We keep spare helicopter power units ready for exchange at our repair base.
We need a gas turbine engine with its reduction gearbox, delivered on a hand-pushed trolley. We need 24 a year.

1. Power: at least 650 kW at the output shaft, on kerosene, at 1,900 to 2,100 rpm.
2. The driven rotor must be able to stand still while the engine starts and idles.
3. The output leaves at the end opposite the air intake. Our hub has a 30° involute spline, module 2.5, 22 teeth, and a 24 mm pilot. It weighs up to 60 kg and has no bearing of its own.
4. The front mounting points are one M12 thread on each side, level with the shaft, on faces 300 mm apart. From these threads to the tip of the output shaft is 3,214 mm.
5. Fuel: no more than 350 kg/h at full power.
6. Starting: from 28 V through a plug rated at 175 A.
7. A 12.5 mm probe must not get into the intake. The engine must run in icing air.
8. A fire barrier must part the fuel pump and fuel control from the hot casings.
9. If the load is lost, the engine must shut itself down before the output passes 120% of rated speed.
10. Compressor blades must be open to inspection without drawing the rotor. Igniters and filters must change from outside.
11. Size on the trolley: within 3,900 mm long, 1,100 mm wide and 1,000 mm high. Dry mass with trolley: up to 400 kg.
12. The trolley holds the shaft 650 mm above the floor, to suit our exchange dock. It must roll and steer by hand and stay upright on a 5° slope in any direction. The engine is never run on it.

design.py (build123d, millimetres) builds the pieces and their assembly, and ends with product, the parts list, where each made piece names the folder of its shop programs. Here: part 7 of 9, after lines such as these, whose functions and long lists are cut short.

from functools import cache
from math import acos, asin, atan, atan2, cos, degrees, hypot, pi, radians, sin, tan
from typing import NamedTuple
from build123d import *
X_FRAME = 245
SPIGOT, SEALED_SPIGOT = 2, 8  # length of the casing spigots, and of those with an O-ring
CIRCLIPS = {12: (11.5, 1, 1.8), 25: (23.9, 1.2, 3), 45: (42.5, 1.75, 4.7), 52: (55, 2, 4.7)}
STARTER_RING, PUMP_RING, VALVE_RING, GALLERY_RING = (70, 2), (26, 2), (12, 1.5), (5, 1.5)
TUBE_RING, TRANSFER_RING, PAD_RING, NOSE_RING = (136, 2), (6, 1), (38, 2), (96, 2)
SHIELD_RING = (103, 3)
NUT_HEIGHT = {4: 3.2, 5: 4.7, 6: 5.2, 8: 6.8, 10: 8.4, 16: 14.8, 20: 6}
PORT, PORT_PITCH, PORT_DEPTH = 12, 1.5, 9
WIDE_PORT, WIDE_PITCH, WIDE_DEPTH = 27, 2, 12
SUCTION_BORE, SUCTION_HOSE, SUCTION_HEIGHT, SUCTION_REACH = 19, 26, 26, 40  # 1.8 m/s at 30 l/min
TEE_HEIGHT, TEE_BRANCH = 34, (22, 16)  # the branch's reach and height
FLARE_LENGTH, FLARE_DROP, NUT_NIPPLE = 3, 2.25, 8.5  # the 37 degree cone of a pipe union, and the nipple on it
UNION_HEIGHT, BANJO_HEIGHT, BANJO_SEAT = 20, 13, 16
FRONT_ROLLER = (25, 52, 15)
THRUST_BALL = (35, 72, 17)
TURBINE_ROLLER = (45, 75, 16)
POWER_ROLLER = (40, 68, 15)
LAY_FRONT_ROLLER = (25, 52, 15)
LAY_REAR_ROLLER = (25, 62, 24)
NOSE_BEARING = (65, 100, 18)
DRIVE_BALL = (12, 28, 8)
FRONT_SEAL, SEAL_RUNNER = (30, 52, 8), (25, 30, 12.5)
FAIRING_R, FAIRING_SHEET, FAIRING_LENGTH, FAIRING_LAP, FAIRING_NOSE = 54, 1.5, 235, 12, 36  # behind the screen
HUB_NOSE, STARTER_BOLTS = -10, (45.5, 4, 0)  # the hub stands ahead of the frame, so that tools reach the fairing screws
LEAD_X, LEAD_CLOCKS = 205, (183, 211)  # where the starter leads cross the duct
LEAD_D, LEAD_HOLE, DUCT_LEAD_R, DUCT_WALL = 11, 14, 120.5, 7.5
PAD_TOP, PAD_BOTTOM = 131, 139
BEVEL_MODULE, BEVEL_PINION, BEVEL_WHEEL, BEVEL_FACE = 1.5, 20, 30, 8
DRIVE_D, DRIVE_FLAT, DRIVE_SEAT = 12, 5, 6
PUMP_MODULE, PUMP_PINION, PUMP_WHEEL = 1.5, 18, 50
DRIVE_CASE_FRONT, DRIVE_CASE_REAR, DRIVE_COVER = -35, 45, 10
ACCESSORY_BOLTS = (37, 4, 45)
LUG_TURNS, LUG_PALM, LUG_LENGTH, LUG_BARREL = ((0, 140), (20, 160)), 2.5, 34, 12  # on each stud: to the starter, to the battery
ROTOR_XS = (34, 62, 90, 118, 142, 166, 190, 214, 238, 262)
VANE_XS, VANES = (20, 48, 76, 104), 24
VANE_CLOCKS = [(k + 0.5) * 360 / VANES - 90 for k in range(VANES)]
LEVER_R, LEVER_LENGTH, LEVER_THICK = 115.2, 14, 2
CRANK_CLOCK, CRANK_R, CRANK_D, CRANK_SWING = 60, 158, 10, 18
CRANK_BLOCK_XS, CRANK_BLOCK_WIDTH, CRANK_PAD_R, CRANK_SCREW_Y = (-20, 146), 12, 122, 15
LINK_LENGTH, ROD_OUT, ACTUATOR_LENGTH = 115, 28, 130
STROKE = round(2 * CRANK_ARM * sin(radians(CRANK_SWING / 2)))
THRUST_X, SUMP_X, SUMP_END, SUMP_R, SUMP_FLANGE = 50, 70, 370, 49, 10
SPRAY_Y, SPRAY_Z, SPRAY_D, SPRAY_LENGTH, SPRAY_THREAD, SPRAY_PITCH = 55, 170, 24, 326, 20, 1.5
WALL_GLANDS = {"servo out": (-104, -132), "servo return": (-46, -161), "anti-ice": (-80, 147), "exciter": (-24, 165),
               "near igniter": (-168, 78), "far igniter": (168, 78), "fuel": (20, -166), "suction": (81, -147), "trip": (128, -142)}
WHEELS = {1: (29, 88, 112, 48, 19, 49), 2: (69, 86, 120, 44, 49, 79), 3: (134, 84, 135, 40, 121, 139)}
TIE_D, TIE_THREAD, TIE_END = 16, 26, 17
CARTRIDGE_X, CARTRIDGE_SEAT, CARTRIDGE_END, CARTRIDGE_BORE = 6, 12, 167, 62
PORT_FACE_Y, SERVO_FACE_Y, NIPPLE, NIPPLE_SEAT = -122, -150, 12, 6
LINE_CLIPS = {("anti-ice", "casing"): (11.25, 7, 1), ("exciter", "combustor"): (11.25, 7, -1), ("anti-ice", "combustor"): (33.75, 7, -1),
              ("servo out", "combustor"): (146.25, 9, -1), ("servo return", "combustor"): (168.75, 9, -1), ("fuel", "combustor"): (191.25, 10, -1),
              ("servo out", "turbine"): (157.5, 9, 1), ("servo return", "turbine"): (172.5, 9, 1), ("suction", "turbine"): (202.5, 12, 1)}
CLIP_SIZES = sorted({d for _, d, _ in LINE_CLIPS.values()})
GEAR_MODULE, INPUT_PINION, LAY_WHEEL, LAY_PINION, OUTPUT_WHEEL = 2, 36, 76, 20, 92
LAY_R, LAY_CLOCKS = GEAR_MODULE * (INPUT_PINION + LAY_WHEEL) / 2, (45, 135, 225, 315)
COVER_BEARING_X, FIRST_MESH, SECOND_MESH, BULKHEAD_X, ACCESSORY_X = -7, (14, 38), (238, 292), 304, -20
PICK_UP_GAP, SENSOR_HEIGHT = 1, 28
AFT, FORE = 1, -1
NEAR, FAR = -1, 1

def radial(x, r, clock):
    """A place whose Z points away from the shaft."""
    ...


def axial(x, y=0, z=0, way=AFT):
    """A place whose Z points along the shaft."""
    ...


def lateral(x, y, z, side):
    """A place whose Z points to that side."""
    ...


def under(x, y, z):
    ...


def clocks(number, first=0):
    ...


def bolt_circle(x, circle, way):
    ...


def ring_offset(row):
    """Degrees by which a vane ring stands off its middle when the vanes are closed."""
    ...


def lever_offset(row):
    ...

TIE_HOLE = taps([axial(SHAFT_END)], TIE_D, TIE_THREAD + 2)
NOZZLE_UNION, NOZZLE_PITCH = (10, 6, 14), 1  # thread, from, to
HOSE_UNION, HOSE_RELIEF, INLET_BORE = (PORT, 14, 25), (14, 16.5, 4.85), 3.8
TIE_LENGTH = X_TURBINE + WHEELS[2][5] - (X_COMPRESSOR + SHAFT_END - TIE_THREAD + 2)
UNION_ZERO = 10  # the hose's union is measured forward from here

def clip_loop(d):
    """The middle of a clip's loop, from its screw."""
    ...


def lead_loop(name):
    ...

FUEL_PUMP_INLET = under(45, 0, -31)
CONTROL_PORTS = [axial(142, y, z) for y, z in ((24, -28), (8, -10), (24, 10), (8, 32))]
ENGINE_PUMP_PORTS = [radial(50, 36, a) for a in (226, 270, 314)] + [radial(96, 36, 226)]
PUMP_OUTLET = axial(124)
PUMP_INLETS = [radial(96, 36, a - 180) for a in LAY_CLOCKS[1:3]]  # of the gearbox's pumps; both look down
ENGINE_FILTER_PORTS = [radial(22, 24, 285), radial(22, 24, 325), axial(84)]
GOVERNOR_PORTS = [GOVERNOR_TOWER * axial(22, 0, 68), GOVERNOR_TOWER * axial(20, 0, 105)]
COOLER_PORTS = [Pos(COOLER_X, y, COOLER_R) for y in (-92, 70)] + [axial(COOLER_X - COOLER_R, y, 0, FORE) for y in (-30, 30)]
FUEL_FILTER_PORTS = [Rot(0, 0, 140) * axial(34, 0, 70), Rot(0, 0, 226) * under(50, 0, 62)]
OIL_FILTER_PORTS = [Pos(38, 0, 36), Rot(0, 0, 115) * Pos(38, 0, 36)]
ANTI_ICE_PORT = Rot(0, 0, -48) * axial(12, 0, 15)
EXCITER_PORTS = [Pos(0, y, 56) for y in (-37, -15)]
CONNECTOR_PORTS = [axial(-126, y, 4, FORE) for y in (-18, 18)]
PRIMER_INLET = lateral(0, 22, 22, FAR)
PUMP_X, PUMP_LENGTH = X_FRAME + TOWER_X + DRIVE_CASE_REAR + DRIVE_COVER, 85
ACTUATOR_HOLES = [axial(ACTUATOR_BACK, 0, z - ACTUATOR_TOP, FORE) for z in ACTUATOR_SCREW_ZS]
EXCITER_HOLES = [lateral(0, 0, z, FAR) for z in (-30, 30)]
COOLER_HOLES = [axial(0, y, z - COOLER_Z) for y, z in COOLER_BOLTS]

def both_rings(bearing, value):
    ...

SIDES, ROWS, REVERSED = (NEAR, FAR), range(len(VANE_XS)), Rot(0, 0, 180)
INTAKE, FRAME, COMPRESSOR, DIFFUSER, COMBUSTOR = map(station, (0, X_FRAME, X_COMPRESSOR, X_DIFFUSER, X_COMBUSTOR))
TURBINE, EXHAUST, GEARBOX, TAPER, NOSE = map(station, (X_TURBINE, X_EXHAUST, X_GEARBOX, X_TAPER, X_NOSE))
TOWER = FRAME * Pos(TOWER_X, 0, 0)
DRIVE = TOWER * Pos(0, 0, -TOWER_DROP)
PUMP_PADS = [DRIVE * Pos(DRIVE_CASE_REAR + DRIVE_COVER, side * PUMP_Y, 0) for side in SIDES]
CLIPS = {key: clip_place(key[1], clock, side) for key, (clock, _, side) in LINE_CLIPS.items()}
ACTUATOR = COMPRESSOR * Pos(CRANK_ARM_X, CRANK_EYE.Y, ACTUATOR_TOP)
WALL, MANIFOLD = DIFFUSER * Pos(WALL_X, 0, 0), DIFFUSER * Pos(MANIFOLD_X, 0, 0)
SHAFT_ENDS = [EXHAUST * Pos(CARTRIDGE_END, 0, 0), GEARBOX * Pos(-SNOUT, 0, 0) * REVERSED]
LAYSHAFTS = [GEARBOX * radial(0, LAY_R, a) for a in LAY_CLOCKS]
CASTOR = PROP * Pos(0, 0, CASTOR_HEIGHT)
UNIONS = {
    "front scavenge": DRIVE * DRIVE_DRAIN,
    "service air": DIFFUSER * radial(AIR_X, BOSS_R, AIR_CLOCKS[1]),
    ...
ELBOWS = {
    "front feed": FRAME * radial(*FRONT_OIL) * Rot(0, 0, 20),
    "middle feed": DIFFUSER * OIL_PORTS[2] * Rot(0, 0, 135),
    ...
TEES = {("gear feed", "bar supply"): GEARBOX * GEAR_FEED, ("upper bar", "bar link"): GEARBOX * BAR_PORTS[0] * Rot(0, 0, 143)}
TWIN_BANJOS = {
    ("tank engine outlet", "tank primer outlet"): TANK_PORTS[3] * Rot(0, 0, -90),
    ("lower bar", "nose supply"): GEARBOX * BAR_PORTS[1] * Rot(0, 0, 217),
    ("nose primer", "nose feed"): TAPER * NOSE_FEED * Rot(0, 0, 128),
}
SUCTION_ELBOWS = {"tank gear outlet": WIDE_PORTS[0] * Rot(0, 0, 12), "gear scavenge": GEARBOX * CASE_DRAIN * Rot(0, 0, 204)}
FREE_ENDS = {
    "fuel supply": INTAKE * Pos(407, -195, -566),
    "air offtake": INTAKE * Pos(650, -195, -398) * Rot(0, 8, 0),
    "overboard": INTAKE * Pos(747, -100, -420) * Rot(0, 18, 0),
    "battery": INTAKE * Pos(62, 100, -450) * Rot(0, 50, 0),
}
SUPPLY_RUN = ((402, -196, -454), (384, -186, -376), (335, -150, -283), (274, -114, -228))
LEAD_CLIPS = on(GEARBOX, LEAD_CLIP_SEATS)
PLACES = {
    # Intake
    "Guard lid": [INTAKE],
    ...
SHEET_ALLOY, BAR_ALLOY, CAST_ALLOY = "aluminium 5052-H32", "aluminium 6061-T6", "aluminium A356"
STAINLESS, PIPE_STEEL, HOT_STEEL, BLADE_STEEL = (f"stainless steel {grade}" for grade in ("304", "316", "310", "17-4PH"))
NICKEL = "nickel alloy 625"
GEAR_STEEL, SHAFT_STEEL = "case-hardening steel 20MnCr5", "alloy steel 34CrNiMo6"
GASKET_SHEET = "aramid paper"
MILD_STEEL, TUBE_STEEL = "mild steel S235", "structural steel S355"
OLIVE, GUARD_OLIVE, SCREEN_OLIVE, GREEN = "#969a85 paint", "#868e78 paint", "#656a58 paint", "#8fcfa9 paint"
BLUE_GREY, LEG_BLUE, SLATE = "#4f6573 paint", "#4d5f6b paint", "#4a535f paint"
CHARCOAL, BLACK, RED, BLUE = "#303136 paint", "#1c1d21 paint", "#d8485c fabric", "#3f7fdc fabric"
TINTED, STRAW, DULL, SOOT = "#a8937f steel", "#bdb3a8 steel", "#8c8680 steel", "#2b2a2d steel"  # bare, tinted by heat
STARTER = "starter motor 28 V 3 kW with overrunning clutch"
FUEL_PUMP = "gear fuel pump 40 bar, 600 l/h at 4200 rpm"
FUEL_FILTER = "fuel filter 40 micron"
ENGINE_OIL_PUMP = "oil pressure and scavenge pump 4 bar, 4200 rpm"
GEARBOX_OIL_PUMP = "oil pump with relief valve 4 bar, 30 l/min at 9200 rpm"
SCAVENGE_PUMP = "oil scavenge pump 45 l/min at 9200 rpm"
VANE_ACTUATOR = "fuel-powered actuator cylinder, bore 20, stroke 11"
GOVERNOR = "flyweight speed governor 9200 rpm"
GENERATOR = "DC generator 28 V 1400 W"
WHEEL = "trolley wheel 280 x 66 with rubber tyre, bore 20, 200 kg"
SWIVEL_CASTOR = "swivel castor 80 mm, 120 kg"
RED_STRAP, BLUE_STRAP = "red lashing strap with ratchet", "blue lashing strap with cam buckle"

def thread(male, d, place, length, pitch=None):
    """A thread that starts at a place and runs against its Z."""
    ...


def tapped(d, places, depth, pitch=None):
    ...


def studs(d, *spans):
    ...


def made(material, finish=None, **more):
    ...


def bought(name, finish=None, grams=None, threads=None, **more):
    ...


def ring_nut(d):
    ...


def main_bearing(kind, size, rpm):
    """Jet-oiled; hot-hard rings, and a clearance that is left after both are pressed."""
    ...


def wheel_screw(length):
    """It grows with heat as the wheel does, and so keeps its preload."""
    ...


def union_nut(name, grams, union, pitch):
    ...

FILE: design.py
def circlip(d):
    root, thick, _ = CIRCLIPS[d]
    return bought(f"circlip DIN {471 if root < d else 472} {d} x {thick}", "blackened steel", material="spring steel", flexible=True)


def o_ring(size):
    return bought(f"ORING {size[0]}x{size[1]}", material="rubber FKM")


def webbing(name, finish, grams):
    return bought(name, finish, grams, material="fabric")


PORT_STUD = [thread(True, PORT, Location(), PORT_DEPTH, PORT_PITCH)]
WIDE_STUD = [thread(True, WIDE_PORT, Location(), WIDE_DEPTH, WIDE_PITCH)]
SOFT_SEAL, EDGE_SEAL = "captive FKM seal ring ISO 9974-2", "metal sealing edge ISO 9974-3"

PIECES = {
    # Intake
    "Guard lid": made(SHEET_ALLOY, GUARD_OLIVE),
    "Guard back": made(SHEET_ALLOY, GUARD_OLIVE),
    "Guard screen": made(SHEET_ALLOY, SCREEN_OLIVE),
    "Guard bar": made(SHEET_ALLOY, GUARD_OLIVE),
    "Guard lug": made(SHEET_ALLOY, GUARD_OLIVE),
    "Guard nut": bought("CLINCH M5"),
    "Guard bolt": bought("ISO4017 M5x12"),
    "Intake duct": made(CAST_ALLOY, BLUE_GREY),
    "Duct bolt": bought("ISO4017 M5x16"),
    "Duct grommet": bought("grommet 11 x 14 for a wall of 7.5", "black rubber", 2, material="silicone"),
    "Starter fairing": made(SHEET_ALLOY, SCREEN_OLIVE),
    "Fairing screw": bought("ISO7380 M4x8"),
    "Fairing grommet": bought("grommet 11 x 14", "black rubber", 1, material="silicone"),
    "Starter": bought(STARTER, BLACK, 5200),
    "Starter clutch": bought(STARTER, "steel", 95),
    "Starter screw": bought("ISO4762 M5x16"),
    "Starter O-ring": o_ring(STARTER_RING),
    # Front frame and accessory drive
    "Front frame": made(CAST_ALLOY, "#8496a2 paint"),
    "Frame bolt": bought("ISO4017 M5x16"),
    **both_rings("Front roller", main_bearing("cylindrical roller bearing", FRONT_ROLLER, 50000)),
    "Front seal": bought("carbon ring seal 30 x 52 x 8", "steel", 50),
    "Front shim": bought("shim ring DIN 988 42 x 52 x 2", "steel", material="steel"),
    "Seal runner": bought("hardened and ground sleeve LR 25 x 30 x 12.5", "steel", material="steel"),
    "Front seal circlip": circlip(FRONT_SEAL[1]),
    "Front roller circlip": circlip(FRONT_ROLLER[0]),
    "Front jet": made(STAINLESS),
    "Bevel pinion": made(GEAR_STEEL),
    "Bevel wheel": made(GEAR_STEEL),
    "Tower shaft": made(GEAR_STEEL),
    "Tower needle bearing": bought("drawn cup needle bearing HK1210", "steel", 5),
    **both_rings("Tower bearing", bought("BEARING 6001")),
    "Drive circlip": circlip(DRIVE_D),
    "Tower wheel": made(GEAR_STEEL),
    "Tower shim": bought("shim ring DIN 988 10 x 16 x 0.5", "steel", material="steel"),
    "Accessory case": made(CAST_ALLOY, CHARCOAL),
    "Accessory case bolt": bought("ISO4017 M6x16"),
    "Pad gasket": made(GASKET_SHEET, GASKET_SHEET),
    "Pad dowel": bought("ISO2338 5x12"),
    "Accessory shaft": made(GEAR_STEEL),
    **both_rings("Drive front bearing", bought("BEARING 6000")),
    **both_rings("Drive rear bearing", bought("BEARING 6001")),
    "Accessory cover": made(BAR_ALLOY, CHARCOAL),
    "Accessory cover screw": bought("ISO4762 M5x20"),
    "Cover gasket": made(GASKET_SHEET, GASKET_SHEET),
    "Pump gear": made(GEAR_STEEL),
    "Fuel pump": bought(FUEL_PUMP, CHARCOAL, 2300, tapped(5, bolt_circle(PUMP_LENGTH, ACCESSORY_BOLTS, AFT), 8)),
    "Fuel pump shaft": bought(FUEL_PUMP, "steel", 60),
    "Engine oil pump": bought(ENGINE_OIL_PUMP, CHARCOAL, 1900, tapped(PORT, [PUMP_OUTLET], PORT_DEPTH + 3, PORT_PITCH)),
    "Engine oil filter": bought(f"oil filter 15 micron with bypass, {SOFT_SEAL}", CHARCOAL, 280,
                                [thread(True, PORT, axial(0), PORT_DEPTH, PORT_PITCH)]),
    "Engine oil pump shaft": bought(ENGINE_OIL_PUMP, "steel", 60),
    "Pump screw": bought("ISO4762 M5x16"),
    "Pump O-ring": o_ring(PUMP_RING),
    "Fuel control": bought("hydromechanical fuel control with shut-off cock 28 V 28 W", "#3b3a3d paint", 5800),
    "Fuel control bolt": bought("ISO4017 M5x16"),
    "Fuel filter bowl": bought(FUEL_FILTER, "aluminium", 450, PORT_STUD),
    "Fuel filter head": bought(FUEL_FILTER, BLACK, 350),
    "Starter terminal": bought("stand-off insulator 25 mm with studs M8", "black plastic", 45, studs(8, (0, -10), (25, 45))),
    "Starter lug": bought("tubular cable lug 35 mm2, M8", "tin", 15, material="copper"),
    "Terminal washer": bought("ISO7089 M8"),
    "Terminal nut": bought("ISO4032 M8"),
    "Terminal cap": bought("insulating cap for a stud M8", "black rubber", 3, material="silicone"),
    "Anti-ice valve": bought("hot air solenoid valve 28 V 20 W", "stainless steel", 140),
    "Anti-ice screw": bought("ISO4762 M5x16"),
    "Anti-ice O-ring": o_ring(VALVE_RING),
    "Inlet sensor": bought("inlet air temperature bulb with capillary, M12", "stainless steel", 40, PORT_STUD),
    # Compressor
    "Compressor shaft": made(SHAFT_STEEL, threads=tapped(TIE_D, TIE_HOLE.places, TIE_HOLE.depth)),
    **{f"Compressor disc {k}": made(BLADE_STEEL) for k in range(1, 11)},
    "Rotor collar": made(SHAFT_STEEL),
    "Rotor nut": ring_nut(30),
    "Upper casing": made(BLADE_STEEL, "#8f7d6e steel"),
    "Lower casing": made(BLADE_STEEL, DULL),
    "Split line bolt": bought("ISO4017 M5x16"),
    "Split line nut": bought("ISO4032 M5"),
    "Casing bolt": bought("ISO4017 M5x12", "stainless steel"),
    **{f"Stator {k}": made(BLADE_STEEL) for k in range(4, 11)},
    "Stator screw": bought("ISO4762 M4x6"),
    **{f"Vane {k}": made(BLADE_STEEL) for k in range(0, 4)},
    "Vane bush": bought("flanged plain bush 6 x 8 x 10", "bronze", 2),
    "Vane lever": made(BLADE_STEEL),
    "Vane nut": bought("ISO4032 M4"),
    "Forked vane ring": made(STAINLESS, "#4a4644 steel"),
    "Vane ring": made(STAINLESS, "#4a4644 steel"),
    "Vane ring screw": bought("ISO4762 M4x16"),
    "Vane crank": made(BLADE_STEEL),
    "Crank block": made("bronze CuAl10", "nickel"),
    "Crank block screw": bought("ISO4762 M5x16"),
    "Vane link": made(STAINLESS),
    "Link screw": bought("shoulder screw 6 x 3.2, M5", "steel", 5, studs(5, (-3.2, -11))),
    "Vane actuator": bought(VANE_ACTUATOR, "#b9b0a4 paint", 520, tapped(6, ACTUATOR_HOLES, 10)),
    "Actuator rod": bought(VANE_ACTUATOR, "chrome", 40, tapped(5, [axial(4, 0, ROD_OUT)], 8)),
    "Actuator screw": bought("ISO4762 M6x20"),
    "Exciter bracket": made(STAINLESS),
    "Exciter": bought("ignition exciter 28 V 80 W, two outlets", "#d5d8e0 paint", 900, tapped(6, EXCITER_HOLES, 10)),
    "Exciter screw": bought("ISO4762 M6x12"),
    # Diffuser and firewall
    "Diffuser frame": made(BLADE_STEEL, "#c9c7c4 paint"),
    "Middle seal": bought("carbon ring seal 44 x 60 x 8", "steel", 50),
    **both_rings("Rotor thrust bearing", main_bearing("split-ring ball bearing", THRUST_BALL, 40000)),
    "Sump tube": made(BLADE_STEEL),
    "Sump screw": bought("ISO4762 M6x20", "stainless steel"),
    "Sump plug": bought("ISO4026 M5x5", "stainless steel"),
    "Gallery O-ring": o_ring(GALLERY_RING),
    "Jet tube": made(PIPE_STEEL),
    "Turbine jet": made(PIPE_STEEL),
    "Bleed elbow": made(PIPE_STEEL, TINTED),
    "Bleed gasket": made("copper", "copper"),
    "Bleed pipe": made(PIPE_STEEL, DULL),
    "Bleed screw": bought("ISO4762 M5x12", "stainless steel"),
    "Firewall": made(STAINLESS, "#c3c6bc paint"),
    "Firewall rim": made(STAINLESS, "#c3c6bc paint"),
    "Firewall seal": bought("fire seal strip 20 x 8", "#d9dbe0 rubber", 320, material="silicone"),
    "Firewall hood": made(STAINLESS, "#b4b9a6 paint"),
    "Hood band": made(STAINLESS, "#d4d6c2 paint"),
    "Drain shield": made(STAINLESS, "#9d9694 paint"),
    "Spray pipe": made(BAR_ALLOY, "#9dbb94 paint", threads=[thread(True, SPRAY_THREAD, axial(20), 20, SPRAY_PITCH)]),
    "Spray pipe nut": bought("bulkhead lock nut M20 x 1.5", "stainless steel", 15, tapped(SPRAY_THREAD, [Pos(0, 0, 6)], 6, SPRAY_PITCH)),
    "Firewall bolt": bought("ISO4017 M5x8", "stainless steel"),
    "Grommet": bought("grommet 15 x 20", "black rubber", 2, material="silicone"),
    "Bulkhead union": made(STAINLESS, threads=[thread(True, PORT, axial(UNION_ZERO - HOSE_UNION[2], way=FORE), 8.5, PORT_PITCH)]),
    # Combustor
    "Combustor casing": made(HOT_STEEL, "#232429 paint"),
    "Combustor bolt": bought("ISO4017 M5x12", "stainless steel"),
    "Outer liner": made(NICKEL),
    "Inner liner": made(NICKEL),
    "Liner dome": made(NICKEL),
    "Fuel nozzle": made(PIPE_STEEL, threads=[*PORT_STUD, thread(True, NOZZLE_UNION[0], Pos(0, 0, NOZZLE_UNION[2]), 6, NOZZLE_PITCH)]),
    "Nozzle washer": bought("copper sealing washer DIN 7603 12 x 16 x 1", "copper", material="copper"),
    "Atomiser cap": made(PIPE_STEEL),
    "Nozzle nut": union_nut("union nut with swaged nipple for 4 mm tube,", 8, NOZZLE_UNION, NOZZLE_PITCH),
    "Manifold inlet": made(PIPE_STEEL, threads=[thread(True, PORT, Pos(0, 0, HOSE_UNION[2]), 8.5, PORT_PITCH)]),
    "Hose nut": union_nut("swaged hose end with swivel nut", 20, HOSE_UNION, PORT_PITCH),
    "Manifold clip": bought("stand-off saddle clip for 8 mm tube", "stainless steel", 8),
    "Feed stub": made(PIPE_STEEL),
    "Fuel manifold": made(PIPE_STEEL),
    "Manifold cap": made(PIPE_STEEL),
    "Igniter": bought("surface discharge igniter 3 kV, M12", "stainless steel", 90, PORT_STUD),
    # Turbines
    **both_rings("Turbine roller", main_bearing("cylindrical roller bearing", TURBINE_ROLLER, 36000)),
    "Turbine seal": bought("carbon ring seal 52 x 75 x 8", "steel", 80),
    "Turbine shim": bought("shim ring DIN 988 60 x 75 x 2", "steel", material="steel"),
    "Seal keeper": made(STAINLESS),
    "Keeper screw": bought("ISO4762 M4x8", "stainless steel"),
    "Turbine roller circlip": circlip(TURBINE_ROLLER[0]),
    "Turbine shaft": made(SHAFT_STEEL),
    "Tie bolt": made(SHAFT_STEEL, threads=[thread(True, TIE_D, end, TIE_THREAD) for end in (axial(-TIE_LENGTH, way=FORE), axial(TIE_END))]),
    "Tie nut": bought("all-metal lock nut ISO 7042 M16", "stainless steel", 35, tapped(TIE_D, [Pos(0, 0, NUT_HEIGHT[TIE_D])], NUT_HEIGHT[TIE_D])),
    "Turbine casing": made(HOT_STEEL, TINTED),
    "Power casing": made(HOT_STEEL, STRAW),
    "Turbine casing bolt": bought("ISO4017 M5x40", "stainless steel"),
    **{f"Turbine nozzle {k}": made(NICKEL) for k in range(1, 4)},
    **{f"Turbine shroud {k}": made(NICKEL) for k in range(1, 4)},
    **{f"Turbine wheel {k}": made(NICKEL) for k in range(1, 4)},
    **{f"Turbine blade {k}": made(NICKEL) for k in WHEELS},
    **{f"Blade plate {k}": made(NICKEL) for k in WHEELS},
    "Plate rivet": bought("RIVET 3x16", "stainless steel"),
    "Power plate rivet": bought("RIVET 3x20", "stainless steel"),
    "Nozzle pin": bought("ISO4017 M6x16", "stainless steel"),
    "Wheel screw": wheel_screw(70),
    "Power wheel screw": wheel_screw(30),
    "Thermocouple": bought("type K thermocouple probe, M12", "stainless steel", 40, PORT_STUD),
    "Clamp half": made(STAINLESS, STRAW),
    "Clamp screw": bought("ISO4762 M6x30", "stainless steel"),
    "Clamp nut": bought("ISO4032 M6", "stainless steel"),
    # Exhaust and power shaft
    "Exhaust frame": made(HOT_STEEL, TINTED),
    "Near upper exhaust shell": made(STAINLESS, TINTED, inside=SOOT),
    "Near lower exhaust shell": made(STAINLESS, TINTED, inside=SOOT),
    "Far upper exhaust shell": made(STAINLESS, TINTED, inside=SOOT),
    "Far lower exhaust shell": made(STAINLESS, TINTED, inside=SOOT),
    "Exhaust rim": made(STAINLESS, STRAW),
    "Torque tube": made(STAINLESS, SOOT),
    "Heat shield": made(STAINLESS),
    "Shield O-ring": bought(f"ORING {SHIELD_RING[0]}x{SHIELD_RING[1]}", material="rubber FFKM"),
    "Shield grommet": bought("grommet 8 x 14 x 1", "black rubber", 2, material="rubber FFKM"),
    "Tube flange": made(STAINLESS, SOOT),
    "Tube O-ring": o_ring(TUBE_RING),
    "Tube bolt": bought("ISO4017 M8x25"),
    "Box saddle": made(STAINLESS, SOOT),
    "Air saddle": made(STAINLESS, SOOT),
    "Junction box": bought("thermocouple junction box", CHARCOAL, 450),
    "Junction box screw": bought("ISO4762 M5x12"),
    "Bearing cartridge": made(BLADE_STEEL),
    "Cartridge screw": bought("ISO4762 M6x16", "stainless steel"),
    "Cartridge shield": made(STAINLESS),
    "Power seal": bought("carbon ring seal 46 x 68 x 8", "steel", 70),
    "Power shim": bought("shim ring DIN 988 55 x 68 x 2", "steel", material="steel"),
    "Power spacer": made(SHAFT_STEEL),
    "Pinion spacer": made(SHAFT_STEEL),
    "Phonic wheel": made(SHAFT_STEEL),
    **both_rings("Power roller", main_bearing("cylindrical roller bearing", POWER_ROLLER, 40000)),
    **both_rings("Power thrust bearing", main_bearing("split-ring ball bearing", THRUST_BALL, 40000)),
    "Bearing retainer": made(STAINLESS),
    "Retainer screw": bought("ISO4762 M5x16"),
    "Power shaft nut": ring_nut(35),
    "Power shaft": made(SHAFT_STEEL),
    "Extension shaft": made(SHAFT_STEEL),
    "Oil transfer tube": made(PIPE_STEEL),
    "Transfer O-ring": o_ring(TRANSFER_RING),
    # Reduction gearbox
    "Gear case": made(CAST_ALLOY, OLIVE),
    "Gear cover": made(CAST_ALLOY, CHARCOAL),
    "Speed pick-up": bought(f"magnetic speed pick-up M12 x 1.5, 450 C, {EDGE_SEAL}", "stainless steel", 55, PORT_STUD),
    "Chip detector": bought(f"electric chip detector M12 x 1.5, 28 V, {SOFT_SEAL}", "stainless steel", 55, PORT_STUD),
    "Gear cover bolt": bought("ISO4017 M8x25"),
    "Case gasket": made(GASKET_SHEET, GASKET_SHEET),
    "Case dowel": bought("ISO2338 8x20"),
    "Cover keeper": made(STAINLESS),
    "Cover keeper screw": bought("ISO4762 M5x12"),
    "Bulkhead keeper": made(STAINLESS),
    "Bulkhead keeper screw": bought("ISO4762 M6x16"),
    "Spray tube": made(PIPE_STEEL),
    "Spray bar": made(PIPE_STEEL),
    "Input pinion": made(GEAR_STEEL),
    "Layshaft": made(GEAR_STEEL),
    "Lay wheel": made(GEAR_STEEL),
    "Layshaft circlip": circlip(LAY_FRONT_ROLLER[0]),
    **both_rings("Lay front roller", bought("cylindrical roller bearing NJ205", "steel", material="steel")),
    **both_rings("Lay rear roller", bought("cylindrical roller bearing NJ2305", "steel", material="steel")),
    "Output wheel": made(GEAR_STEEL),
    "Output wheel washer": bought("hardened support washer DIN 988 56 x 72 x 3", "steel", material="steel"),
    "Output wheel nut": ring_nut(55),
    "Output shaft": made(SHAFT_STEEL, "blackened steel"),
    **both_rings("Output roller", bought("cylindrical roller bearing NU1014", "steel", material="steel")),
    "Tapered housing": made(CAST_ALLOY, OLIVE),
    "Taper screw": bought("ISO4762 M8x25"),
    "Taper gasket": made(GASKET_SHEET, GASKET_SHEET),
    "Nose tube": made(PIPE_STEEL),
    "Nose gallery screw": bought("ISO4026 M8x8"),
    "Gallery plug": bought("ISO4017 M5x8"),
    **both_rings("Nose roller", bought("cylindrical roller bearing NU1013", "steel", material="steel")),
    **both_rings("Nose thrust bearing", bought("BEARING 6013")),
    "Nose nut": ring_nut(65),
    "Nose cap": made(BAR_ALLOY, OLIVE),
    "Nose O-ring": o_ring(NOSE_RING),
    "Output seal": bought("shaft seal 62 x 85 x 8 FKM", "black rubber", 45),
    "Nose screw": bought("ISO4762 M6x60"),
    "Side cover": made(BAR_ALLOY, OLIVE),
    "Side gasket": made(GASKET_SHEET, GASKET_SHEET),
    "Side cover screw": bought("ISO10642 M5x16", OLIVE),
    "Top cover": made(SHEET_ALLOY, OLIVE),
    "Top gasket": made(GASKET_SHEET, GASKET_SHEET),
    "Top cover bolt": bought("ISO4017 M5x12"),
    "Lifting eye": bought("eye bolt M10", OLIVE, 70, studs(10, (0, -17))),
    "Governor": bought(GOVERNOR, CHARCOAL, 2100),
    "Governor quill": bought(GOVERNOR, "steel", 40),
    "Gearbox oil pump": bought(GEARBOX_OIL_PUMP, BLACK, 1900),
    "Gearbox pump quill": bought(GEARBOX_OIL_PUMP, "steel", 40),
    "Scavenge pump": bought(SCAVENGE_PUMP, BLACK, 1900),
    "Scavenge pump quill": bought(SCAVENGE_PUMP, "steel", 40),
    "Generator": bought(GENERATOR, BLACK, 3600),
    "Generator quill": bought(GENERATOR, "steel", 40),
    "Accessory bolt": bought("ISO4017 M5x16"),
    "Accessory O-ring": o_ring(PAD_RING),
    "Oil filter": bought(f"oil filter 25 micron with bypass, {SOFT_SEAL}", "#77787c paint", 650, PORT_STUD),
    "Connector box": bought("harness connector box", BLACK, 700),
    "Connector box screw": bought("ISO4762 M6x12"),
    "Priming pump": bought("oil priming pump 28 V 170 W, 5 l/min, with strainer and check valve", "#272b28 paint", 1100, PORT_STUD),
    "Earth stud": bought("ROD M8x35"),
    "Earth nut": bought("ISO4032 M8"),
    # Pipes, valves and oil tank
    "Delivery pipe": made(PIPE_STEEL),
    "Spill pipe": made(PIPE_STEEL),
    "Opening pipe": made(PIPE_STEEL),
    "Closing pipe": made(PIPE_STEEL),
    "Oil pipe": made(PIPE_STEEL),
    "Scavenge pipe": made(PIPE_STEEL, TINTED),
    "Breather pipe": made(PIPE_STEEL, DULL),
    "Breather": bought("sump breather valve for 12 mm tube", "#5b524e paint", 70),
    "Cooling pipe": made(PIPE_STEEL, TINTED),
    "Pipe lagging": bought("lagging sleeve 12 x 25", "#6f6c6e paint", 30),
    "Air banjo": bought(f"banjo union M12 x 1.5 for 12 mm tube, {EDGE_SEAL}", TINTED, 75, PORT_STUD),
    "Oil banjo": bought(f"banjo union M12 x 1.5 for 8 mm tube, {SOFT_SEAL}", "stainless steel", 70, PORT_STUD),
    "Hose union": bought(f"hose union M12 x 1.5, 37 degree flare, {EDGE_SEAL}", "stainless steel", 35, PORT_STUD),
    "Hose banjo": bought(f"banjo union M12 x 1.5 for hose, {EDGE_SEAL}", "#6f6c6e steel", 70, PORT_STUD),
    "Hose tee": bought(f"swivel run tee M12 x 1.5 for hoses, {SOFT_SEAL}", "stainless steel", 70, PORT_STUD),
    "Twin banjo": bought(f"banjo union M12 x 1.5 for two hoses, {SOFT_SEAL}", "#6f6c6e steel", 90, PORT_STUD),
    "Suction elbow": bought(f"swivel elbow M27 x 2 for hose DN19, {SOFT_SEAL}", BLACK, 90, WIDE_STUD),
    "Plug": bought(f"port plug M12 x 1.5, {SOFT_SEAL}", "stainless steel", 20, PORT_STUD),
    "Valve shelf": made(STAINLESS, SOOT),
    "Shelf bolt": bought("ISO4017 M6x12"),
    "Relief valve": bought("oil relief valve 4 bar", "aluminium", 320, tapped(PORT, [Location()], PORT_DEPTH, PORT_PITCH)),
    "Drain valve": bought("scavenge check valve with chip detector", "#56708c paint", 300, tapped(6, [Location()], 10)),
    "Pressure transmitter": bought("oil pressure transmitter 28 V 1 W", "stainless steel", 160, tapped(6, [Location()], 10)),
    "Trip unit": bought("overspeed trip unit 28 V 10 W", BLACK, 900, tapped(6, [Pos(x, 0) for x in (-24, 24)], 10)),
    "Tank shell": made(STAINLESS, BLACK),
    "Tank end": made(STAINLESS, BLACK),
    "Tank boss": made(STAINLESS, BLACK),
    "Wide boss": made(STAINLESS, BLACK),
    "Tank tray": made(STAINLESS),
    "Filler neck": made(STAINLESS, BLACK),
    "Filler cap": bought("oil filler cap M27 x 2 with seal, breather and dipstick", BLACK, 90, WIDE_STUD),
    "Tank bolt": bought("ISO4017 M6x16"),
    "Tank nut": bought("ISO4032 M6"),
    "Oil cooler": bought("fuel-cooled oil cooler 15 kW", BLACK, 2200, tapped(6, COOLER_HOLES, 10)),
    "Cooler bolt": bought("ISO4017 M6x12"),
    "Hose band": bought("marking band, crimped on a 22 mm hose", "stainless steel", 10),
    "Line bracket": made(STAINLESS),
    "Bracket bolt": bought("ISO4017 M5x16", "stainless steel"),
    **{f"Line clip {d}": bought(f"cushioned P-clip {d} mm", "stainless steel", 5) for d in CLIP_SIZES},
    "Clip screw": bought("ISO4762 M4x6", "stainless steel"),
    "Lead clip": bought("cushioned clip for three lines of 7, 8 and 12 mm", "stainless steel", 12),
    "Chafe sleeve": bought("PTFE chafe sleeve 12 x 17", "white plastic", 9),
    "Fuel coupling": bought("self-sealing hose coupling DN12", BLACK, 90),
    "Air coupling": bought("self-sealing hose coupling DN10", "stainless steel", 80),
    "Drain coupling": bought("drain check valve DN4, closed by combustor pressure", "stainless steel", 15),
    "Cock connector": bought("in-line circular connector, 2 poles, 28 V 5 A", "aluminium", 25),
    "Battery plug": bought("battery plug 28 V 175 A, 2 poles and 2 pilots", "#3b568f plastic", 70),
    # Mount trusses
    "Head node": made("cast steel", GREEN),
    "Foot node": made("cast steel", GREEN),
    "Upper node": made("cast steel", GREEN),
    "Lower node": made("cast steel", GREEN),
    "Post": made(TUBE_STEEL, GREEN),
    "Upper strut": made(TUBE_STEEL, GREEN),
    "Middle strut": made(TUBE_STEEL, GREEN),
    "Lower strut": made(TUBE_STEEL, GREEN),
    "Mount pad": made(TUBE_STEEL, GREEN),
    "Mount screw": bought("ISO4762 M10x45"),
    "Front bearer": made(MILD_STEEL, GREEN),
    "Rear bearer": made(MILD_STEEL, GREEN),
    # Trolley
    "Rail": made(MILD_STEEL, SLATE),
    "Brace": made(MILD_STEEL, SLATE),
    "Brace bolt": bought("ISO4017 M10x80"),
    "Brace nut": bought("ISO4032 M10"),
    "Top beam": made(MILD_STEEL, SLATE),
    "Top beam bolt": bought("ISO4017 M10x55"),
    "Axle beam": made(MILD_STEEL, SLATE),
    "Axle beam bolt": bought("ISO4017 M10x70"),
    "Axle plate": made(MILD_STEEL, SLATE),
    "Axle": made(TUBE_STEEL, "#8a5f45 paint"),
    "Tyre": bought(WHEEL, "#3d3a39 rubber", 1700, material="rubber NR"),
    "Wheel disc": bought(WHEEL, "#3c3c43 paint", 1100),
    "Axle washer": bought("ISO7089 M16"),
    "Axle nut": bought("ISO7040 M16", "#9a7358 paint"),
    "Front beam": made(MILD_STEEL, LEG_BLUE),
    "Beam cap": made(MILD_STEEL, LEG_BLUE),
    "Cleat": made(MILD_STEEL, LEG_BLUE),
    "Cleat bolt": bought("ISO4017 M10x55"),
    "Cleat nut": bought("ISO4032 M10"),
    "Brace sleeve": made(MILD_STEEL, "zinc steel"),
    "Cleat sleeve": made(MILD_STEEL, "zinc steel"),
    "Top beam sleeve": made(MILD_STEEL, "zinc steel"),
    "Axle beam sleeve": made(MILD_STEEL, "zinc steel"),
    "Stand washer": bought("ISO7089 M10"),
    "Near leg": made(MILD_STEEL, LEG_BLUE),
    "Far leg": made(MILD_STEEL, LEG_BLUE),
    "Leg head": made(MILD_STEEL, LEG_BLUE),
    "Engine bolt": bought("ISO4017 M12x30"),
    # Prop
    "Prop keel": made("plywood", "pine"),
    "Prop cradle": made("plywood", "pine"),
    "Prop foot": made("plywood", "pine"),
    "Foot screw": bought("WOOD 4x40"),
    "Castor plate": bought(SWIVEL_CASTOR, "zinc steel", 180),
    "Castor fork": bought(SWIVEL_CASTOR, "zinc steel", 200),
    "Castor wheel": bought(SWIVEL_CASTOR, "#22262e plastic", 170),
    "Castor screw": bought("TAPPING 4.8x16"),
    "Red strap": webbing(RED_STRAP, RED, 25),
    "Red strap second turn": webbing(RED_STRAP, RED, 25),
    "Red buckle": bought(RED_STRAP, "#a8404c paint", 180),
    "Blue strap": webbing(BLUE_STRAP, BLUE, 25),
    "Blue strap second turn": webbing(BLUE_STRAP, BLUE, 35),
    "Blue buckle": bought(BLUE_STRAP, "#2a3d5c paint", 120),
    "Blue strap tail": webbing(BLUE_STRAP, BLUE, 8),
}
for piece_name, piece_entry in PIECES.items():
    if "bought" not in piece_entry:
        piece_entry["folder"] = piece_name.lower().replace(" ", "_")


def copies(*names):
    return [f"{name}-{k + 1}" for name in names for k in range(len(PLACES[name]))]


def place_of(copy):
    name, _, number = copy.rpartition("-")
    return PLACES[name][int(number) - 1]


def point(place, *shift):
    return [round(v, 3) for v in (place * Pos(*shift)).position]


def way_out(place):
    return [round(v, 6) for v in Plane(place).z_dir]


# ================================================================ Bodies and joins
VANE_SETS = list(zip(copies(*(f"Vane {row}" for row in ROWS)), copies("Vane bush"), copies("Vane lever"), copies("Vane nut")))
DISCS = [f"Compressor disc {stage}" for stage in range(1, len(ROTOR_XS) + 1)]
QUILLS = copies("Governor quill", "Gearbox pump quill", "Scavenge pump quill", "Generator quill")
ON_POWER_SHAFT = ("Power roller inner", "Power thrust bearing inner", "Power shaft nut")
LAY_CIRCLIPS = [copies("Layshaft circlip")[k::len(LAY_CLOCKS)] for k in range(len(LAY_CLOCKS))]
SHELLS = [f"{side} {half} exhaust shell-1" for side in ("Near", "Far") for half in ("upper", "lower")]

BODIES = {
    "frame": ["Diffuser frame-1"],
    "gas generator": copies("Compressor shaft", *DISCS, "Rotor nut", "Starter clutch", "Front roller inner", "Rotor thrust bearing inner",
                            "Turbine roller inner", "Turbine shaft", "Turbine wheel 1", "Turbine wheel 2", "Wheel screw", "Tie bolt", "Tie nut",
                            "Turbine blade 1", "Turbine blade 2", "Blade plate 1", "Blade plate 2", "Plate rivet", "Front roller circlip",
                            "Turbine roller circlip", "Rotor collar", "Seal runner") + ["Bevel pinion-1"],
    "tower shaft": ["Tower shaft-1", "Tower wheel-1", "Tower shim-1", "Bevel pinion-2", "Tower bearing inner-1", "Drive circlip-1"],
    "accessory shaft": ["Accessory shaft-1", "Bevel wheel-1", "Drive front bearing inner-1", "Drive rear bearing inner-1"],
    "fuel pump": ["Fuel pump shaft-1", "Pump gear-1", "Drive circlip-2"],
    "oil pump": ["Engine oil pump shaft-1", "Pump gear-2", "Drive circlip-3"],
    "power turbine": [*copies("Power shaft", "Turbine wheel 3", "Turbine blade 3", "Blade plate 3", "Power plate rivet", "Power wheel screw",
                              "Extension shaft", "Power spacer", "Phonic wheel"), *(f"{name}-1" for name in ON_POWER_SHAFT)],
    "input pinion": ["Input pinion-1", "Pinion spacer-1", *(f"{name}-2" for name in ON_POWER_SHAFT)],
    **{f"layshaft {n}": [f"{name}-{n}" for name in ("Layshaft", "Lay wheel", "Lay front roller inner", "Lay rear roller inner")] + [quill, *clips]
       for n, (quill, clips) in enumerate(zip(QUILLS, LAY_CIRCLIPS), 1)},
    "output shaft": copies("Output shaft", "Output wheel", "Output wheel nut", "Output roller inner", "Nose roller inner",
                           "Nose thrust bearing inner", "Nose nut", "Output wheel washer"),
    "actuator rod": ["Actuator rod-1", "Link screw-1"],
    "vane link": ["Vane link-1"],
    "vane crank": ["Vane crank-1", "Link screw-2"],
    **{f"vane ring {row}": [f"Forked vane ring-{row + 1}", f"Vane ring-{row + 1}", *(f"Vane ring screw-{2 * row + n}" for n in (1, 2))] for row in ROWS},
    **{f"vane {n}": [vane, lever, nut] for n, (vane, _, lever, nut) in enumerate(VANE_SETS, 1)},
    "near wheel": ["Wheel disc-1", "Tyre-1"],
    "far wheel": ["Wheel disc-2", "Tyre-2"],
    "castor fork": ["Castor fork-1"],
    "castor wheel": ["Castor wheel-1"],
}


def joined(how, first, *others):
    return [[other, first, how] for other in others]


def seated(bearing, n, shaft, housing):
    return [[f"{bearing} inner-{n}", shaft, "press"], [f"{bearing} outer-{n}", housing, "press"]]


# Welds are TIG in sheet and MIG in the frames; the guard and the liner are spot welded. Pipe ferrules are crimped.
JOINS = [
    *joined("weld", "Guard lid-1", *copies("Guard screen", "Guard bar")),
    *joined("weld", "Guard back-1", *copies("Guard screen", "Guard bar", "Guard lug")),
    *joined("press", "Guard back-1", *copies("Guard nut")),
    *joined("press", "Front frame-1", "Front seal-1", "Tower needle bearing-1", "Front jet-1"),
    *joined("press", "Accessory case-1", *copies("Pad dowel")),
    *([clip, held, "snap"] for clip, held in zip(
        copies("Front seal circlip", "Front roller circlip", "Turbine roller circlip", "Drive circlip"),
        copies("Front frame", "Compressor shaft", "Turbine shaft", "Tower shaft", "Fuel pump shaft", "Engine oil pump shaft"))),
    *([cap, nut, "press"] for cap, nut in zip(copies("Terminal cap"), copies("Terminal nut"))),
    *joined("braze", "Sump tube-1", "Jet tube-1", "Turbine jet-1"), ["Jet tube-1", "Turbine jet-1", "braze"],
    *joined("press", "Compressor shaft-1", "Bevel pinion-1", *copies("Seal runner", "Rotor collar", DISCS[-1], "Turbine shaft")),
    *([ahead, behind, "press"] for ahead, behind in zip(copies("Rotor collar", *DISCS), copies(*DISCS))),
    *joined("press", "Turbine wheel 1-1", "Turbine shaft-1", "Turbine wheel 2-1"), ["Turbine wheel 3-1", "Power shaft-1", "press"],
    *joined("press", "Tower shaft-1", "Tower wheel-1", "Bevel pinion-2"),
    *joined("press", "Accessory shaft-1", "Bevel wheel-1"),
    *joined("press", "Fuel pump shaft-1", "Pump gear-1"),
    *joined("press", "Engine oil pump shaft-1", "Pump gear-2"),
    *seated("Front roller", 1, "Compressor shaft-1", "Front frame-1"),
    *seated("Tower bearing", 1, "Tower shaft-1", "Front frame-1"),
    *seated("Drive front bearing", 1, "Accessory shaft-1", "Accessory case-1"),
    *seated("Drive rear bearing", 1, "Accessory shaft-1", "Accessory cover-1"),
    *seated("Rotor thrust bearing", 1, "Compressor shaft-1", "Diffuser frame-1"),
    *seated("Turbine roller", 1, "Turbine shaft-1", "Sump tube-1"),
    *seated("Power roller", 1, "Power shaft-1", "Bearing cartridge-1"),
    *seated("Power thrust bearing", 1, "Power shaft-1", "Bearing cartridge-1"),
    *seated("Power roller", 2, "Input pinion-1", "Gear cover-1"),
    *seated("Power thrust bearing", 2, "Input pinion-1", "Gear cover-1"),
    *seated("Output roller", 1, "Output shaft-1", "Gear case-1"),
    *seated("Nose roller", 1, "Output shaft-1", "Tapered housing-1"),
    *seated("Nose thrust bearing", 1, "Output shaft-1", "Tapered housing-1"),
    ["Middle seal-1", "Diffuser frame-1", "press"], ["Turbine seal-1", "Sump tube-1", "press"],
    *joined("press", "Gear case-1", *copies("Case dowel")),
    ["Nose tube-1", "Tapered housing-1", "glue"],  # retaining compound holds and seals both ends
    ["Spray tube-1", "Gear cover-1", "glue"], *joined("glue", "Gear case-1", *copies("Spray bar")),
    ["Power seal-1", "Bearing cartridge-1", "press"], ["Output seal-1", "Nose cap-1", "press"],
    *([bush, "Upper casing-1" if k % VANES < VANES // 2 else "Lower casing-1", "press"] for k, bush in enumerate(copies("Vane bush"))),
    ["Bleed pipe-1", "Bleed elbow-1", "weld"],
    *joined("weld", "Firewall-1", "Firewall rim-1", "Firewall hood-1", "Drain shield-1", *copies("Bulkhead union")),
    ["Hood band-1", "Firewall hood-1", "weld"], ["Firewall seal-1", "Firewall rim-1", "glue"],
    *joined("weld", "Liner dome-1", "Outer liner-1", "Inner liner-1"),
    *joined("solder", "Fuel manifold-1", *copies("Feed stub", "Manifold cap", "Manifold inlet")),  # silver-brazed by torch
    *([stub, nut, "crimp"] for stub, nut in zip(copies("Feed stub"), copies("Nozzle nut"))),
    *([cap, nozzle, "braze"] for cap, nozzle in zip(copies("Atomiser cap"), copies("Fuel nozzle"))),
    *joined("weld", "Exhaust frame-1", "Torque tube-1", *SHELLS),
    ["Exhaust frame-1", "Heat shield-1", "weld"],
    *joined("weld", "Torque tube-1", "Tube flange-1", *copies("Box saddle", "Air saddle"), *SHELLS),
    *([SHELLS[a], SHELLS[b], "weld"] for a, b in ((0, 1), (2, 3), (0, 2), (1, 3))),
    *joined("weld", "Exhaust rim-1", *SHELLS[:2]),
    *joined("weld", "Exhaust rim-2", *SHELLS[2:]),
    *joined("crimp", "Fuel pump-1", "Delivery pipe-1", "Spill pipe-1"),
    *joined("crimp", "Vane actuator-1", "Opening pipe-1", "Closing pipe-1"),
    *joined("crimp", "Fuel control-1", "Delivery pipe-1", "Spill pipe-1", "Opening pipe-1", "Closing pipe-1"),
    *joined("crimp", "Oil pipe-1", "Bulkhead union-1", "Oil banjo-1"),
    *joined("crimp", "Scavenge pipe-1", "Bulkhead union-2", "Drain valve-1"),
    *joined("crimp", "Cooling pipe-1", "Air banjo-1", "Air banjo-2", "Pipe lagging-1"),
    *joined("crimp", "Breather pipe-1", "Air banjo-3", "Breather-1"),
    *joined("weld", "Tank shell-1", *copies("Tank end", "Tank boss", "Filler neck"), "Wide boss-1"),
    *joined("weld", "Tank tray-1", *copies("Tank end")), ["Wide boss-2", "Filler neck-1", "weld"],
    *joined("glue", "Prop keel-1", *copies("Prop cradle")),
    ["Prop cradle-1", "Prop cradle-2", "glue"],
    *([strap, held, "tie"] for strap in copies("Red strap", "Red strap second turn", "Blue strap", "Blue strap second turn")
      for held in ("Tapered housing-1", "Prop keel-1")),
]
for n in range(1, len(LAY_CLOCKS) + 1):
    JOINS += seated("Lay front roller", n, f"Layshaft-{n}", "Gear cover-1") + seated("Lay rear roller", n, f"Layshaft-{n}", "Gear case-1")
    JOINS += joined("snap", f"Layshaft-{n}", *LAY_CIRCLIPS[n - 1])
for n, leg in ((1, "Near leg-1"), (2, "Far leg-1")):
    JOINS += [
        *joined("weld", f"Head node-{n}", f"Post-{n}", f"Upper strut-{n}", f"Middle strut-{n}"),
        *joined("weld", f"Foot node-{n}", f"Post-{n}", f"Lower strut-{n}"),
        *joined("weld", f"Upper node-{n}", f"Upper strut-{n}", f"Mount pad-{2 * n - 1}"),
        *joined("weld", f"Lower node-{n}", f"Middle strut-{n}", f"Lower strut-{n}", f"Mount pad-{2 * n}"),
        *joined("weld", f"Middle strut-{n}", "Front bearer-1", "Rear bearer-1"),
        *joined("weld", "Axle beam-1", f"Rail-{n}", f"Axle plate-{n}"),
        *joined("weld", "Front beam-1", f"Beam cap-{n}", f"Cleat-{n}", leg),
        ["Axle-1", f"Axle plate-{n}", "weld"], [f"Brace-{n}", "Top beam-1", "weld"], [f"Leg head-{n}", leg, "weld"],
    ]


# ================================================================ Motion
def hinge(body, at, axis=(1, 0, 0), on_body="frame", **more):
    return {"name": body, "type": "hinge", "on": on_body, "moves": body, "at": at, "axis": list(axis), **more}


def couple(follows, drive, ratio, *between):
    return {"follows": follows, "drive": drive, "ratio": ratio, "between": list(between)}


JOINTS = [
    hinge("gas generator", point(DIFFUSER, THRUST_X + THRUST_BALL[2] / 2, 0, 0)),
    hinge("tower shaft", point(TOWER, 0, 0, -(PAD_TOP + PAD_BOTTOM) / 2), (0, 0, 1)),
    hinge("accessory shaft", point(DRIVE, DRIVE_CASE_REAR + DRIVE_BALL[2] / 2, 0, 0)),
    hinge("fuel pump", point(PUMP_PADS[0], 10, 0, 0)),
    hinge("oil pump", point(PUMP_PADS[1], 10, 0, 0)),
    hinge("power turbine", point(EXHAUST, CARTRIDGE_END - THRUST_BALL[2] / 2, 0, 0)),
    hinge("input pinion", point(SHAFT_ENDS[1], -THRUST_BALL[2] / 2, 0, 0)),
    *(hinge(f"layshaft {n}", point(p, BULKHEAD_X + LAY_REAR_ROLLER[2] / 2, 0, 0)) for n, p in enumerate(LAYSHAFTS, 1)),
    hinge("output shaft", point(NOSE, -SEALED_SPIGOT - NOSE_BEARING[2] / 2, 0, 0)),
    {"name": "vane actuator", "type": "slide", "on": "frame", "moves": "actuator rod", "at": point(ACTUATOR, 0, 0, -20), "axis": [0, 0, -1],
     "range": [0, STROKE]},
    hinge("vane link", point(ACTUATOR, 5.6, 0, ROD_OUT), on_body="actuator rod"),
    hinge("vane crank", point(place_of("Vane crank-1"), CRANK_BLOCK_XS[0], 0, 0)),
    *(hinge(f"vane ring {row}", point(COMPRESSOR, VANE_XS[row] + LEVER_LENGTH, 0, 0)) for row in ROWS),
    *(hinge(f"vane {n}", point(p, 0, 0, -4), way_out(p)) for n, p in enumerate(PLACES["Vane bush"], 1)),
    *(hinge(name, point(p), (0, 1, 0)) for name, p in zip(("near wheel", "far wheel"), PLACES["Tyre"])),
    hinge("castor fork", point(CASTOR, 0, 0, -8), (0, 0, 1)),
    hinge("castor wheel", point(place_of("Castor wheel-1")), (0, 1, 0), "castor fork"),
]
LOOPS = [{"between": ["vane link", "vane crank"], "at": point(ACTUATOR, 5.6, 0, ROD_OUT + LINK_LENGTH), "axis": [1, 0, 0]}]

COUPLES = [
    couple("tower shaft", "gas generator", BEVEL_PINION / BEVEL_WHEEL, "Tower wheel-1", "Bevel pinion-1"),
    couple("accessory shaft", "tower shaft", -BEVEL_PINION / BEVEL_WHEEL, "Bevel wheel-1", "Bevel pinion-2"),
    couple("fuel pump", "accessory shaft", -PUMP_PINION / PUMP_WHEEL, "Pump gear-1", "Accessory shaft-1"),
    couple("oil pump", "accessory shaft", -PUMP_PINION / PUMP_WHEEL, "Pump gear-2", "Accessory shaft-1"),
    couple("input pinion", "power turbine", 1, "Input pinion-1", "Extension shaft-1"),  # a sliding spline
    *(couple(f"layshaft {n}", "input pinion", -INPUT_PINION / LAY_WHEEL, wheel, "Input pinion-1") for n, wheel in enumerate(copies("Lay wheel"), 1)),
    couple("output shaft", "layshaft 1", -LAY_PINION / OUTPUT_WHEEL, "Output wheel-1", "Layshaft-1"),
    *(couple(f"vane ring {row}", "vane crank", -2 * ring_offset(row) / CRANK_SWING, f"Forked vane ring-{row + 1}", "Vane crank-1") for row in ROWS),
    *(couple(f"vane {row * VANES + k + 1}", f"vane ring {row}", -lever_offset(row) / ring_offset(row), f"Vane lever-{row * VANES + k + 1}",
             copies("Forked vane ring" if abs(a - CRANK_CLOCK) < 90 else "Vane ring")[row]) for row in ROWS for k, a in enumerate(VANE_CLOCKS)),
]


# ================================================================ Hoses and cables
def mouths(copy, names, places, reach=NIPPLE):
    return {name: place_of(copy) * place * Pos(0, 0, reach) for name, place in zip(names.split(", "), places, strict=True)}


def trefoil(place):
    return [place * Rot(0, 0, a) * Pos(4, 0, 0) for a in clocks(3)]


# Each end of a line: its Z points along the line, away from what it serves
ENDS = {
    **{name: place * Pos(0, 0, UNION_HEIGHT) for name, place in UNIONS.items()},
    **{name: place * axial(BANJO_SEAT + 8, 0, BANJO_HEIGHT) for name, place in ELBOWS.items()},
    **{name: place * end for names, place in TEES.items() for name, end in zip(names, (Pos(0, 0, TEE_HEIGHT), axial(TEE_BRANCH[0], 0, TEE_BRANCH[1])))},
    **{name: place * Rot(0, 0, 90 * k) * axial(BANJO_SEAT + 8, 0, BANJO_HEIGHT) for names, place in TWIN_BANJOS.items() for k, name in enumerate(names)},
    **{name: place * axial(SUCTION_REACH, 0, SUCTION_HEIGHT) for name, place in SUCTION_ELBOWS.items()},
    **FREE_ENDS,
    **mouths("Fuel filter head-1", "fuel filter out, fuel filter in", FUEL_FILTER_PORTS),
    **mouths("Fuel pump-1", "fuel pump", [FUEL_PUMP_INLET]),
    **mouths("Fuel control-1", "metered fuel, servo out, servo return, control air", CONTROL_PORTS),
    **mouths("Fuel control-1", "fuel cock, vane feedback, control bulb", [under(52, -40, -54), axial(140, -48, 52), axial(140, -38, 62)], 0),
    **mouths("Inlet sensor-1", "bulb", [Rot(0, 0, 50) * axial(7, 0, 9)], 0),
    **mouths("Governor-1", "governor out, governor in", GOVERNOR_PORTS),
    **mouths("Engine oil pump-1", "front suction, middle suction, scavenge out, tank suction", ENGINE_PUMP_PORTS),
    **mouths("Engine oil filter-1", "middle oil, front oil, relief oil", ENGINE_FILTER_PORTS),
    **mouths("Gearbox oil pump-1", "gear oil in, gear oil out", [PUMP_INLETS[0], PUMP_OUTLET]),
    **mouths("Scavenge pump-1", "gear return in, gear return out", [PUMP_INLETS[1], PUMP_OUTLET]),
    **mouths("Oil cooler-1", "cooler oil out, cooler oil in, cooler fuel in, cooler fuel out", COOLER_PORTS),
    **mouths("Oil filter-1", "oil filter in, oil filter out", OIL_FILTER_PORTS),
    **{name: place * Pos(0, 0, HOSE_UNION[2] + NUT_NIPPLE) for name, place in zip(("manifold", "wall oil", "wall scavenge"), PLACES["Hose nut"])},
    **mouths("Relief valve-1", "relief spill, relief gauge", [lateral(0, 25, -34, FAR), axial(25, 0, -28)], 0),
    **mouths("Drain valve-1", "check valve in, check valve out, chip detector",
             [Rot(0, 0, -25) * axial(-16, 0, -50, FORE), lateral(0, 18, -16, FAR), under(0, 0, -74)], 0),
    **mouths("Pressure transmitter-1", "gauge oil, transmitter", [axial(-12.5, 0, -28, FORE), Rot(0, 0, 55) * axial(12.5, 0, -46)], 0),
    **mouths("Trip unit-1", "trip pressure, trip chips, trip out", [axial(-48, y, z, FORE) for y, z in ((-32, -46), (20, -55))] + [axial(48, 25, -25)], 0),
    **mouths("Trip unit-1", "trip speed, trip gear chips", [axial(48, y, -12) for y in (8, -10)], 0),
    **mouths("Trip unit-1", "trip contact out, trip contact in", [lateral(x, 40, -60, FAR) for x in (-25, -10)], 0),
    **mouths("Speed pick-up-1", "speed", [Location()], SENSOR_HEIGHT),
    **mouths("Chip detector-1", "gear chips", [Location()], SENSOR_HEIGHT),
    **mouths("Anti-ice valve-1", "anti-ice air", [ANTI_ICE_PORT]),
    **mouths("Anti-ice valve-1", "anti-ice coil", [Rot(0, 0, 35) * axial(13, 0, 16)], 0),
    **mouths("Exciter-1", "near spark, far spark, exciter", [*EXCITER_PORTS, axial(24, -26, 25)], 0),
    **mouths("Igniter-1", "near igniter", [axial(-20, 0, 14, FORE)], 0),
    **mouths("Igniter-2", "far igniter", [axial(-20, 0, 14, FORE)], 0),
    **{f"probe {n}": place * axial(7, 0, 9) for n, place in enumerate(PLACES["Thermocouple"], 1)},
    **mouths("Junction box-1", "junction 1, junction 2, junction 3, junction 4, junction out",
             [*(axial(-34, y, z, FORE) for y, z in ((-6, 42), (-12, 30), (12, 30), (6, 42))), axial(34, 0, 24)], 0),
    **mouths("Connector box-1", "box anti-ice, box exciter, box trip, box probes, box pump, box generator",
             [*trefoil(CONNECTOR_PORTS[0]), lateral(-14, -38, 14, NEAR), CONNECTOR_PORTS[1], lateral(-30, 38, 4, FAR)], 0),
    **mouths("Generator-1", "generator", [Rot(-LAY_CLOCKS[0], 0, 0) * lateral(80, -17, 52, NEAR)], 0),
    **mouths("Priming pump-1", "primer oil, primer motor", [Rot(0, 0, -20) * lateral(0, -25, 50, NEAR), lateral(0, 25, 60, FAR)], 0),
    **mouths("Priming pump-1", "primer suction", [PRIMER_INLET]),
    **mouths("Crank block-2", "crank", [axial(CRANK_BLOCK_WIDTH / 2, 0, CRANK_R - CRANK_PAD_R)], 0),
    **mouths("Starter-1", "starter plus, starter minus", [radial(LEAD_X - X_FRAME - HUB_NOSE, 40, a) for a in LEAD_CLOCKS], 0),
    **{name: place * axial(LUG_LENGTH, 0, LUG_BARREL / 2)
       for name, place in zip(("plus up", "plus down", "minus up", "minus down"), PLACES["Starter lug"])},
    **mouths("Battery plug-1", "battery plus, battery minus, battery pilot", [Pos(-2, -10), Pos(-2, 10), Pos(4, 0)], 0),
}


def clipped(*key):
    return CLIPS[key] * clip_loop(LINE_CLIPS[key][1])


def along_case(name):
    """The clips on the far side of the gear case, from front to rear."""
    return [clip * lead_loop(name) for clip in reversed(LEAD_CLIPS)]


def trip_gland(side):
    y, z = WALL_GLANDS["trip"]
    return WALL * axial(0, y, z + 3 * side)


def lead_grommets(k):
    return [PLACES[name][k] * axial(-wall / 2) for name, wall in (("Duct grommet", DUCT_WALL), ("Fairing grommet", FAIRING_SHEET))]


def line(d, finish, start, *passing, end):
    """A flexible line between two ends. It passes points (station, y, height from the shaft), glands of the firewall, and clips along their Z."""
    places = [INTAKE * Pos(*p) if isinstance(p, tuple) else WALL * axial(0, *WALL_GLANDS[p]) if isinstance(p, str) else p for p in passing]
    spots = [place.position for place in (ENDS[start], *places, ENDS[end])]
    legs = [(b - a).normalized() for a, b in zip(spots, spots[1:])]
    ways = [a + b if isinstance(p, tuple) else (a + b).project_to_line(Plane(place).z_dir) for p, place, a, b in zip(passing, places, legs, legs[1:])]
    ways = [Plane(ENDS[start]).z_dir, *(way.normalized() for way in ways), -Plane(ENDS[end]).z_dir]
    return {"d": d, "finish": finish, "through": [["frame", [round(v, 1) for v in s], [round(v, 3) for v in w]] for s, w in zip(spots, ways)]}


# Supplies: 28 V DC from the airframe's battery, behind its contactor and fuses: 150 A (400 A peak) at the battery plug,
# 1 A at its pilots, 12 A at the connector box. The generator gives 28 V 50 A back at the connector box.
# Starter: battery plug, two 35 mm2 leads, two studs M8, two 35 mm2 leads.
# Fuel cock, which shuts without current and stops the engine: the plug's pilots, the trip unit's contact, the cock; 2 x 1.5 mm2.
# From the connector box, each 2 x 1.5 mm2: exciter 3 A (two screened 3 kV leads to the igniters), anti-ice valve 1 A, priming pump 6 A.
# Four thermocouples: junction box, then the connector box. Speed pick-up, pressure transmitter and both chip detectors, each 2 x 0.5 mm2:
# trip unit, then the connector box; its contact opens at 110% of the speed of the power shaft itself.
# The vane actuator and the governor work on fuel pressure from the fuel control. The casings are earthed at the stud on the gear cover.
HOSE, BROWN, BEIGE, GREY, NAVY, BRAID = (*(f"#{c} rubber" for c in ("222328", "57443b", "b9aca4", "55565e", "3b568f")), "stainless steel")
CABLES = [
    # fuel: supply, filter, pump, control, oil cooler, manifold; servo fuel to the governor and back; the drain
    line(22, HOSE, "fuel supply", *SUPPLY_RUN, end="fuel filter in"),
    line(12, HOSE, "fuel filter out", (223, 7, -262), (294, -1, -286), (362, -37, -282), end="fuel pump"),
    line(10, BROWN, "metered fuel", (663, 0, -203), (726, 17, -173), "fuel", clipped("fuel", "combustor"), (945, 0, -215), (1050, -14, -264),
         (1150, -25, -345), end="cooler fuel in"),
    line(10, BROWN, "cooler fuel out", (1150, 45, -345), (1040, 105, -270), (930, 175, -200), (860, 190, -155), end="manifold"),
    line(9, BROWN, "servo out", (659, -62, -191), (730, -95, -145), "servo out", clipped("servo out", "combustor"), clipped("servo out", "turbine"),
         (1098, -22, -235), (1190, -10, -305), (1299, -29, -290), (1341, -54, -154), (1459, -109, -55), (1464, -108, 105), (1558, -89, 179),
         end="governor in"),
    line(9, GREY, "governor out", (1542, -90, 131), (1496, -121, 49), (1470, -108, -85), (1400, -52, -118), (1349, -20, -156), (1307, 1, -275), (1192, 10, -305),
         (1098, 0, -237), clipped("servo return", "turbine"), clipped("servo return", "combustor"), "servo return", (720, -58, -161),
         (660, -40, -176), end="servo return"),
    line(8, HOSE, "combustor drain", (894, 12, -250), (849, 0, -331), (783, -63, -364), end="overboard"),
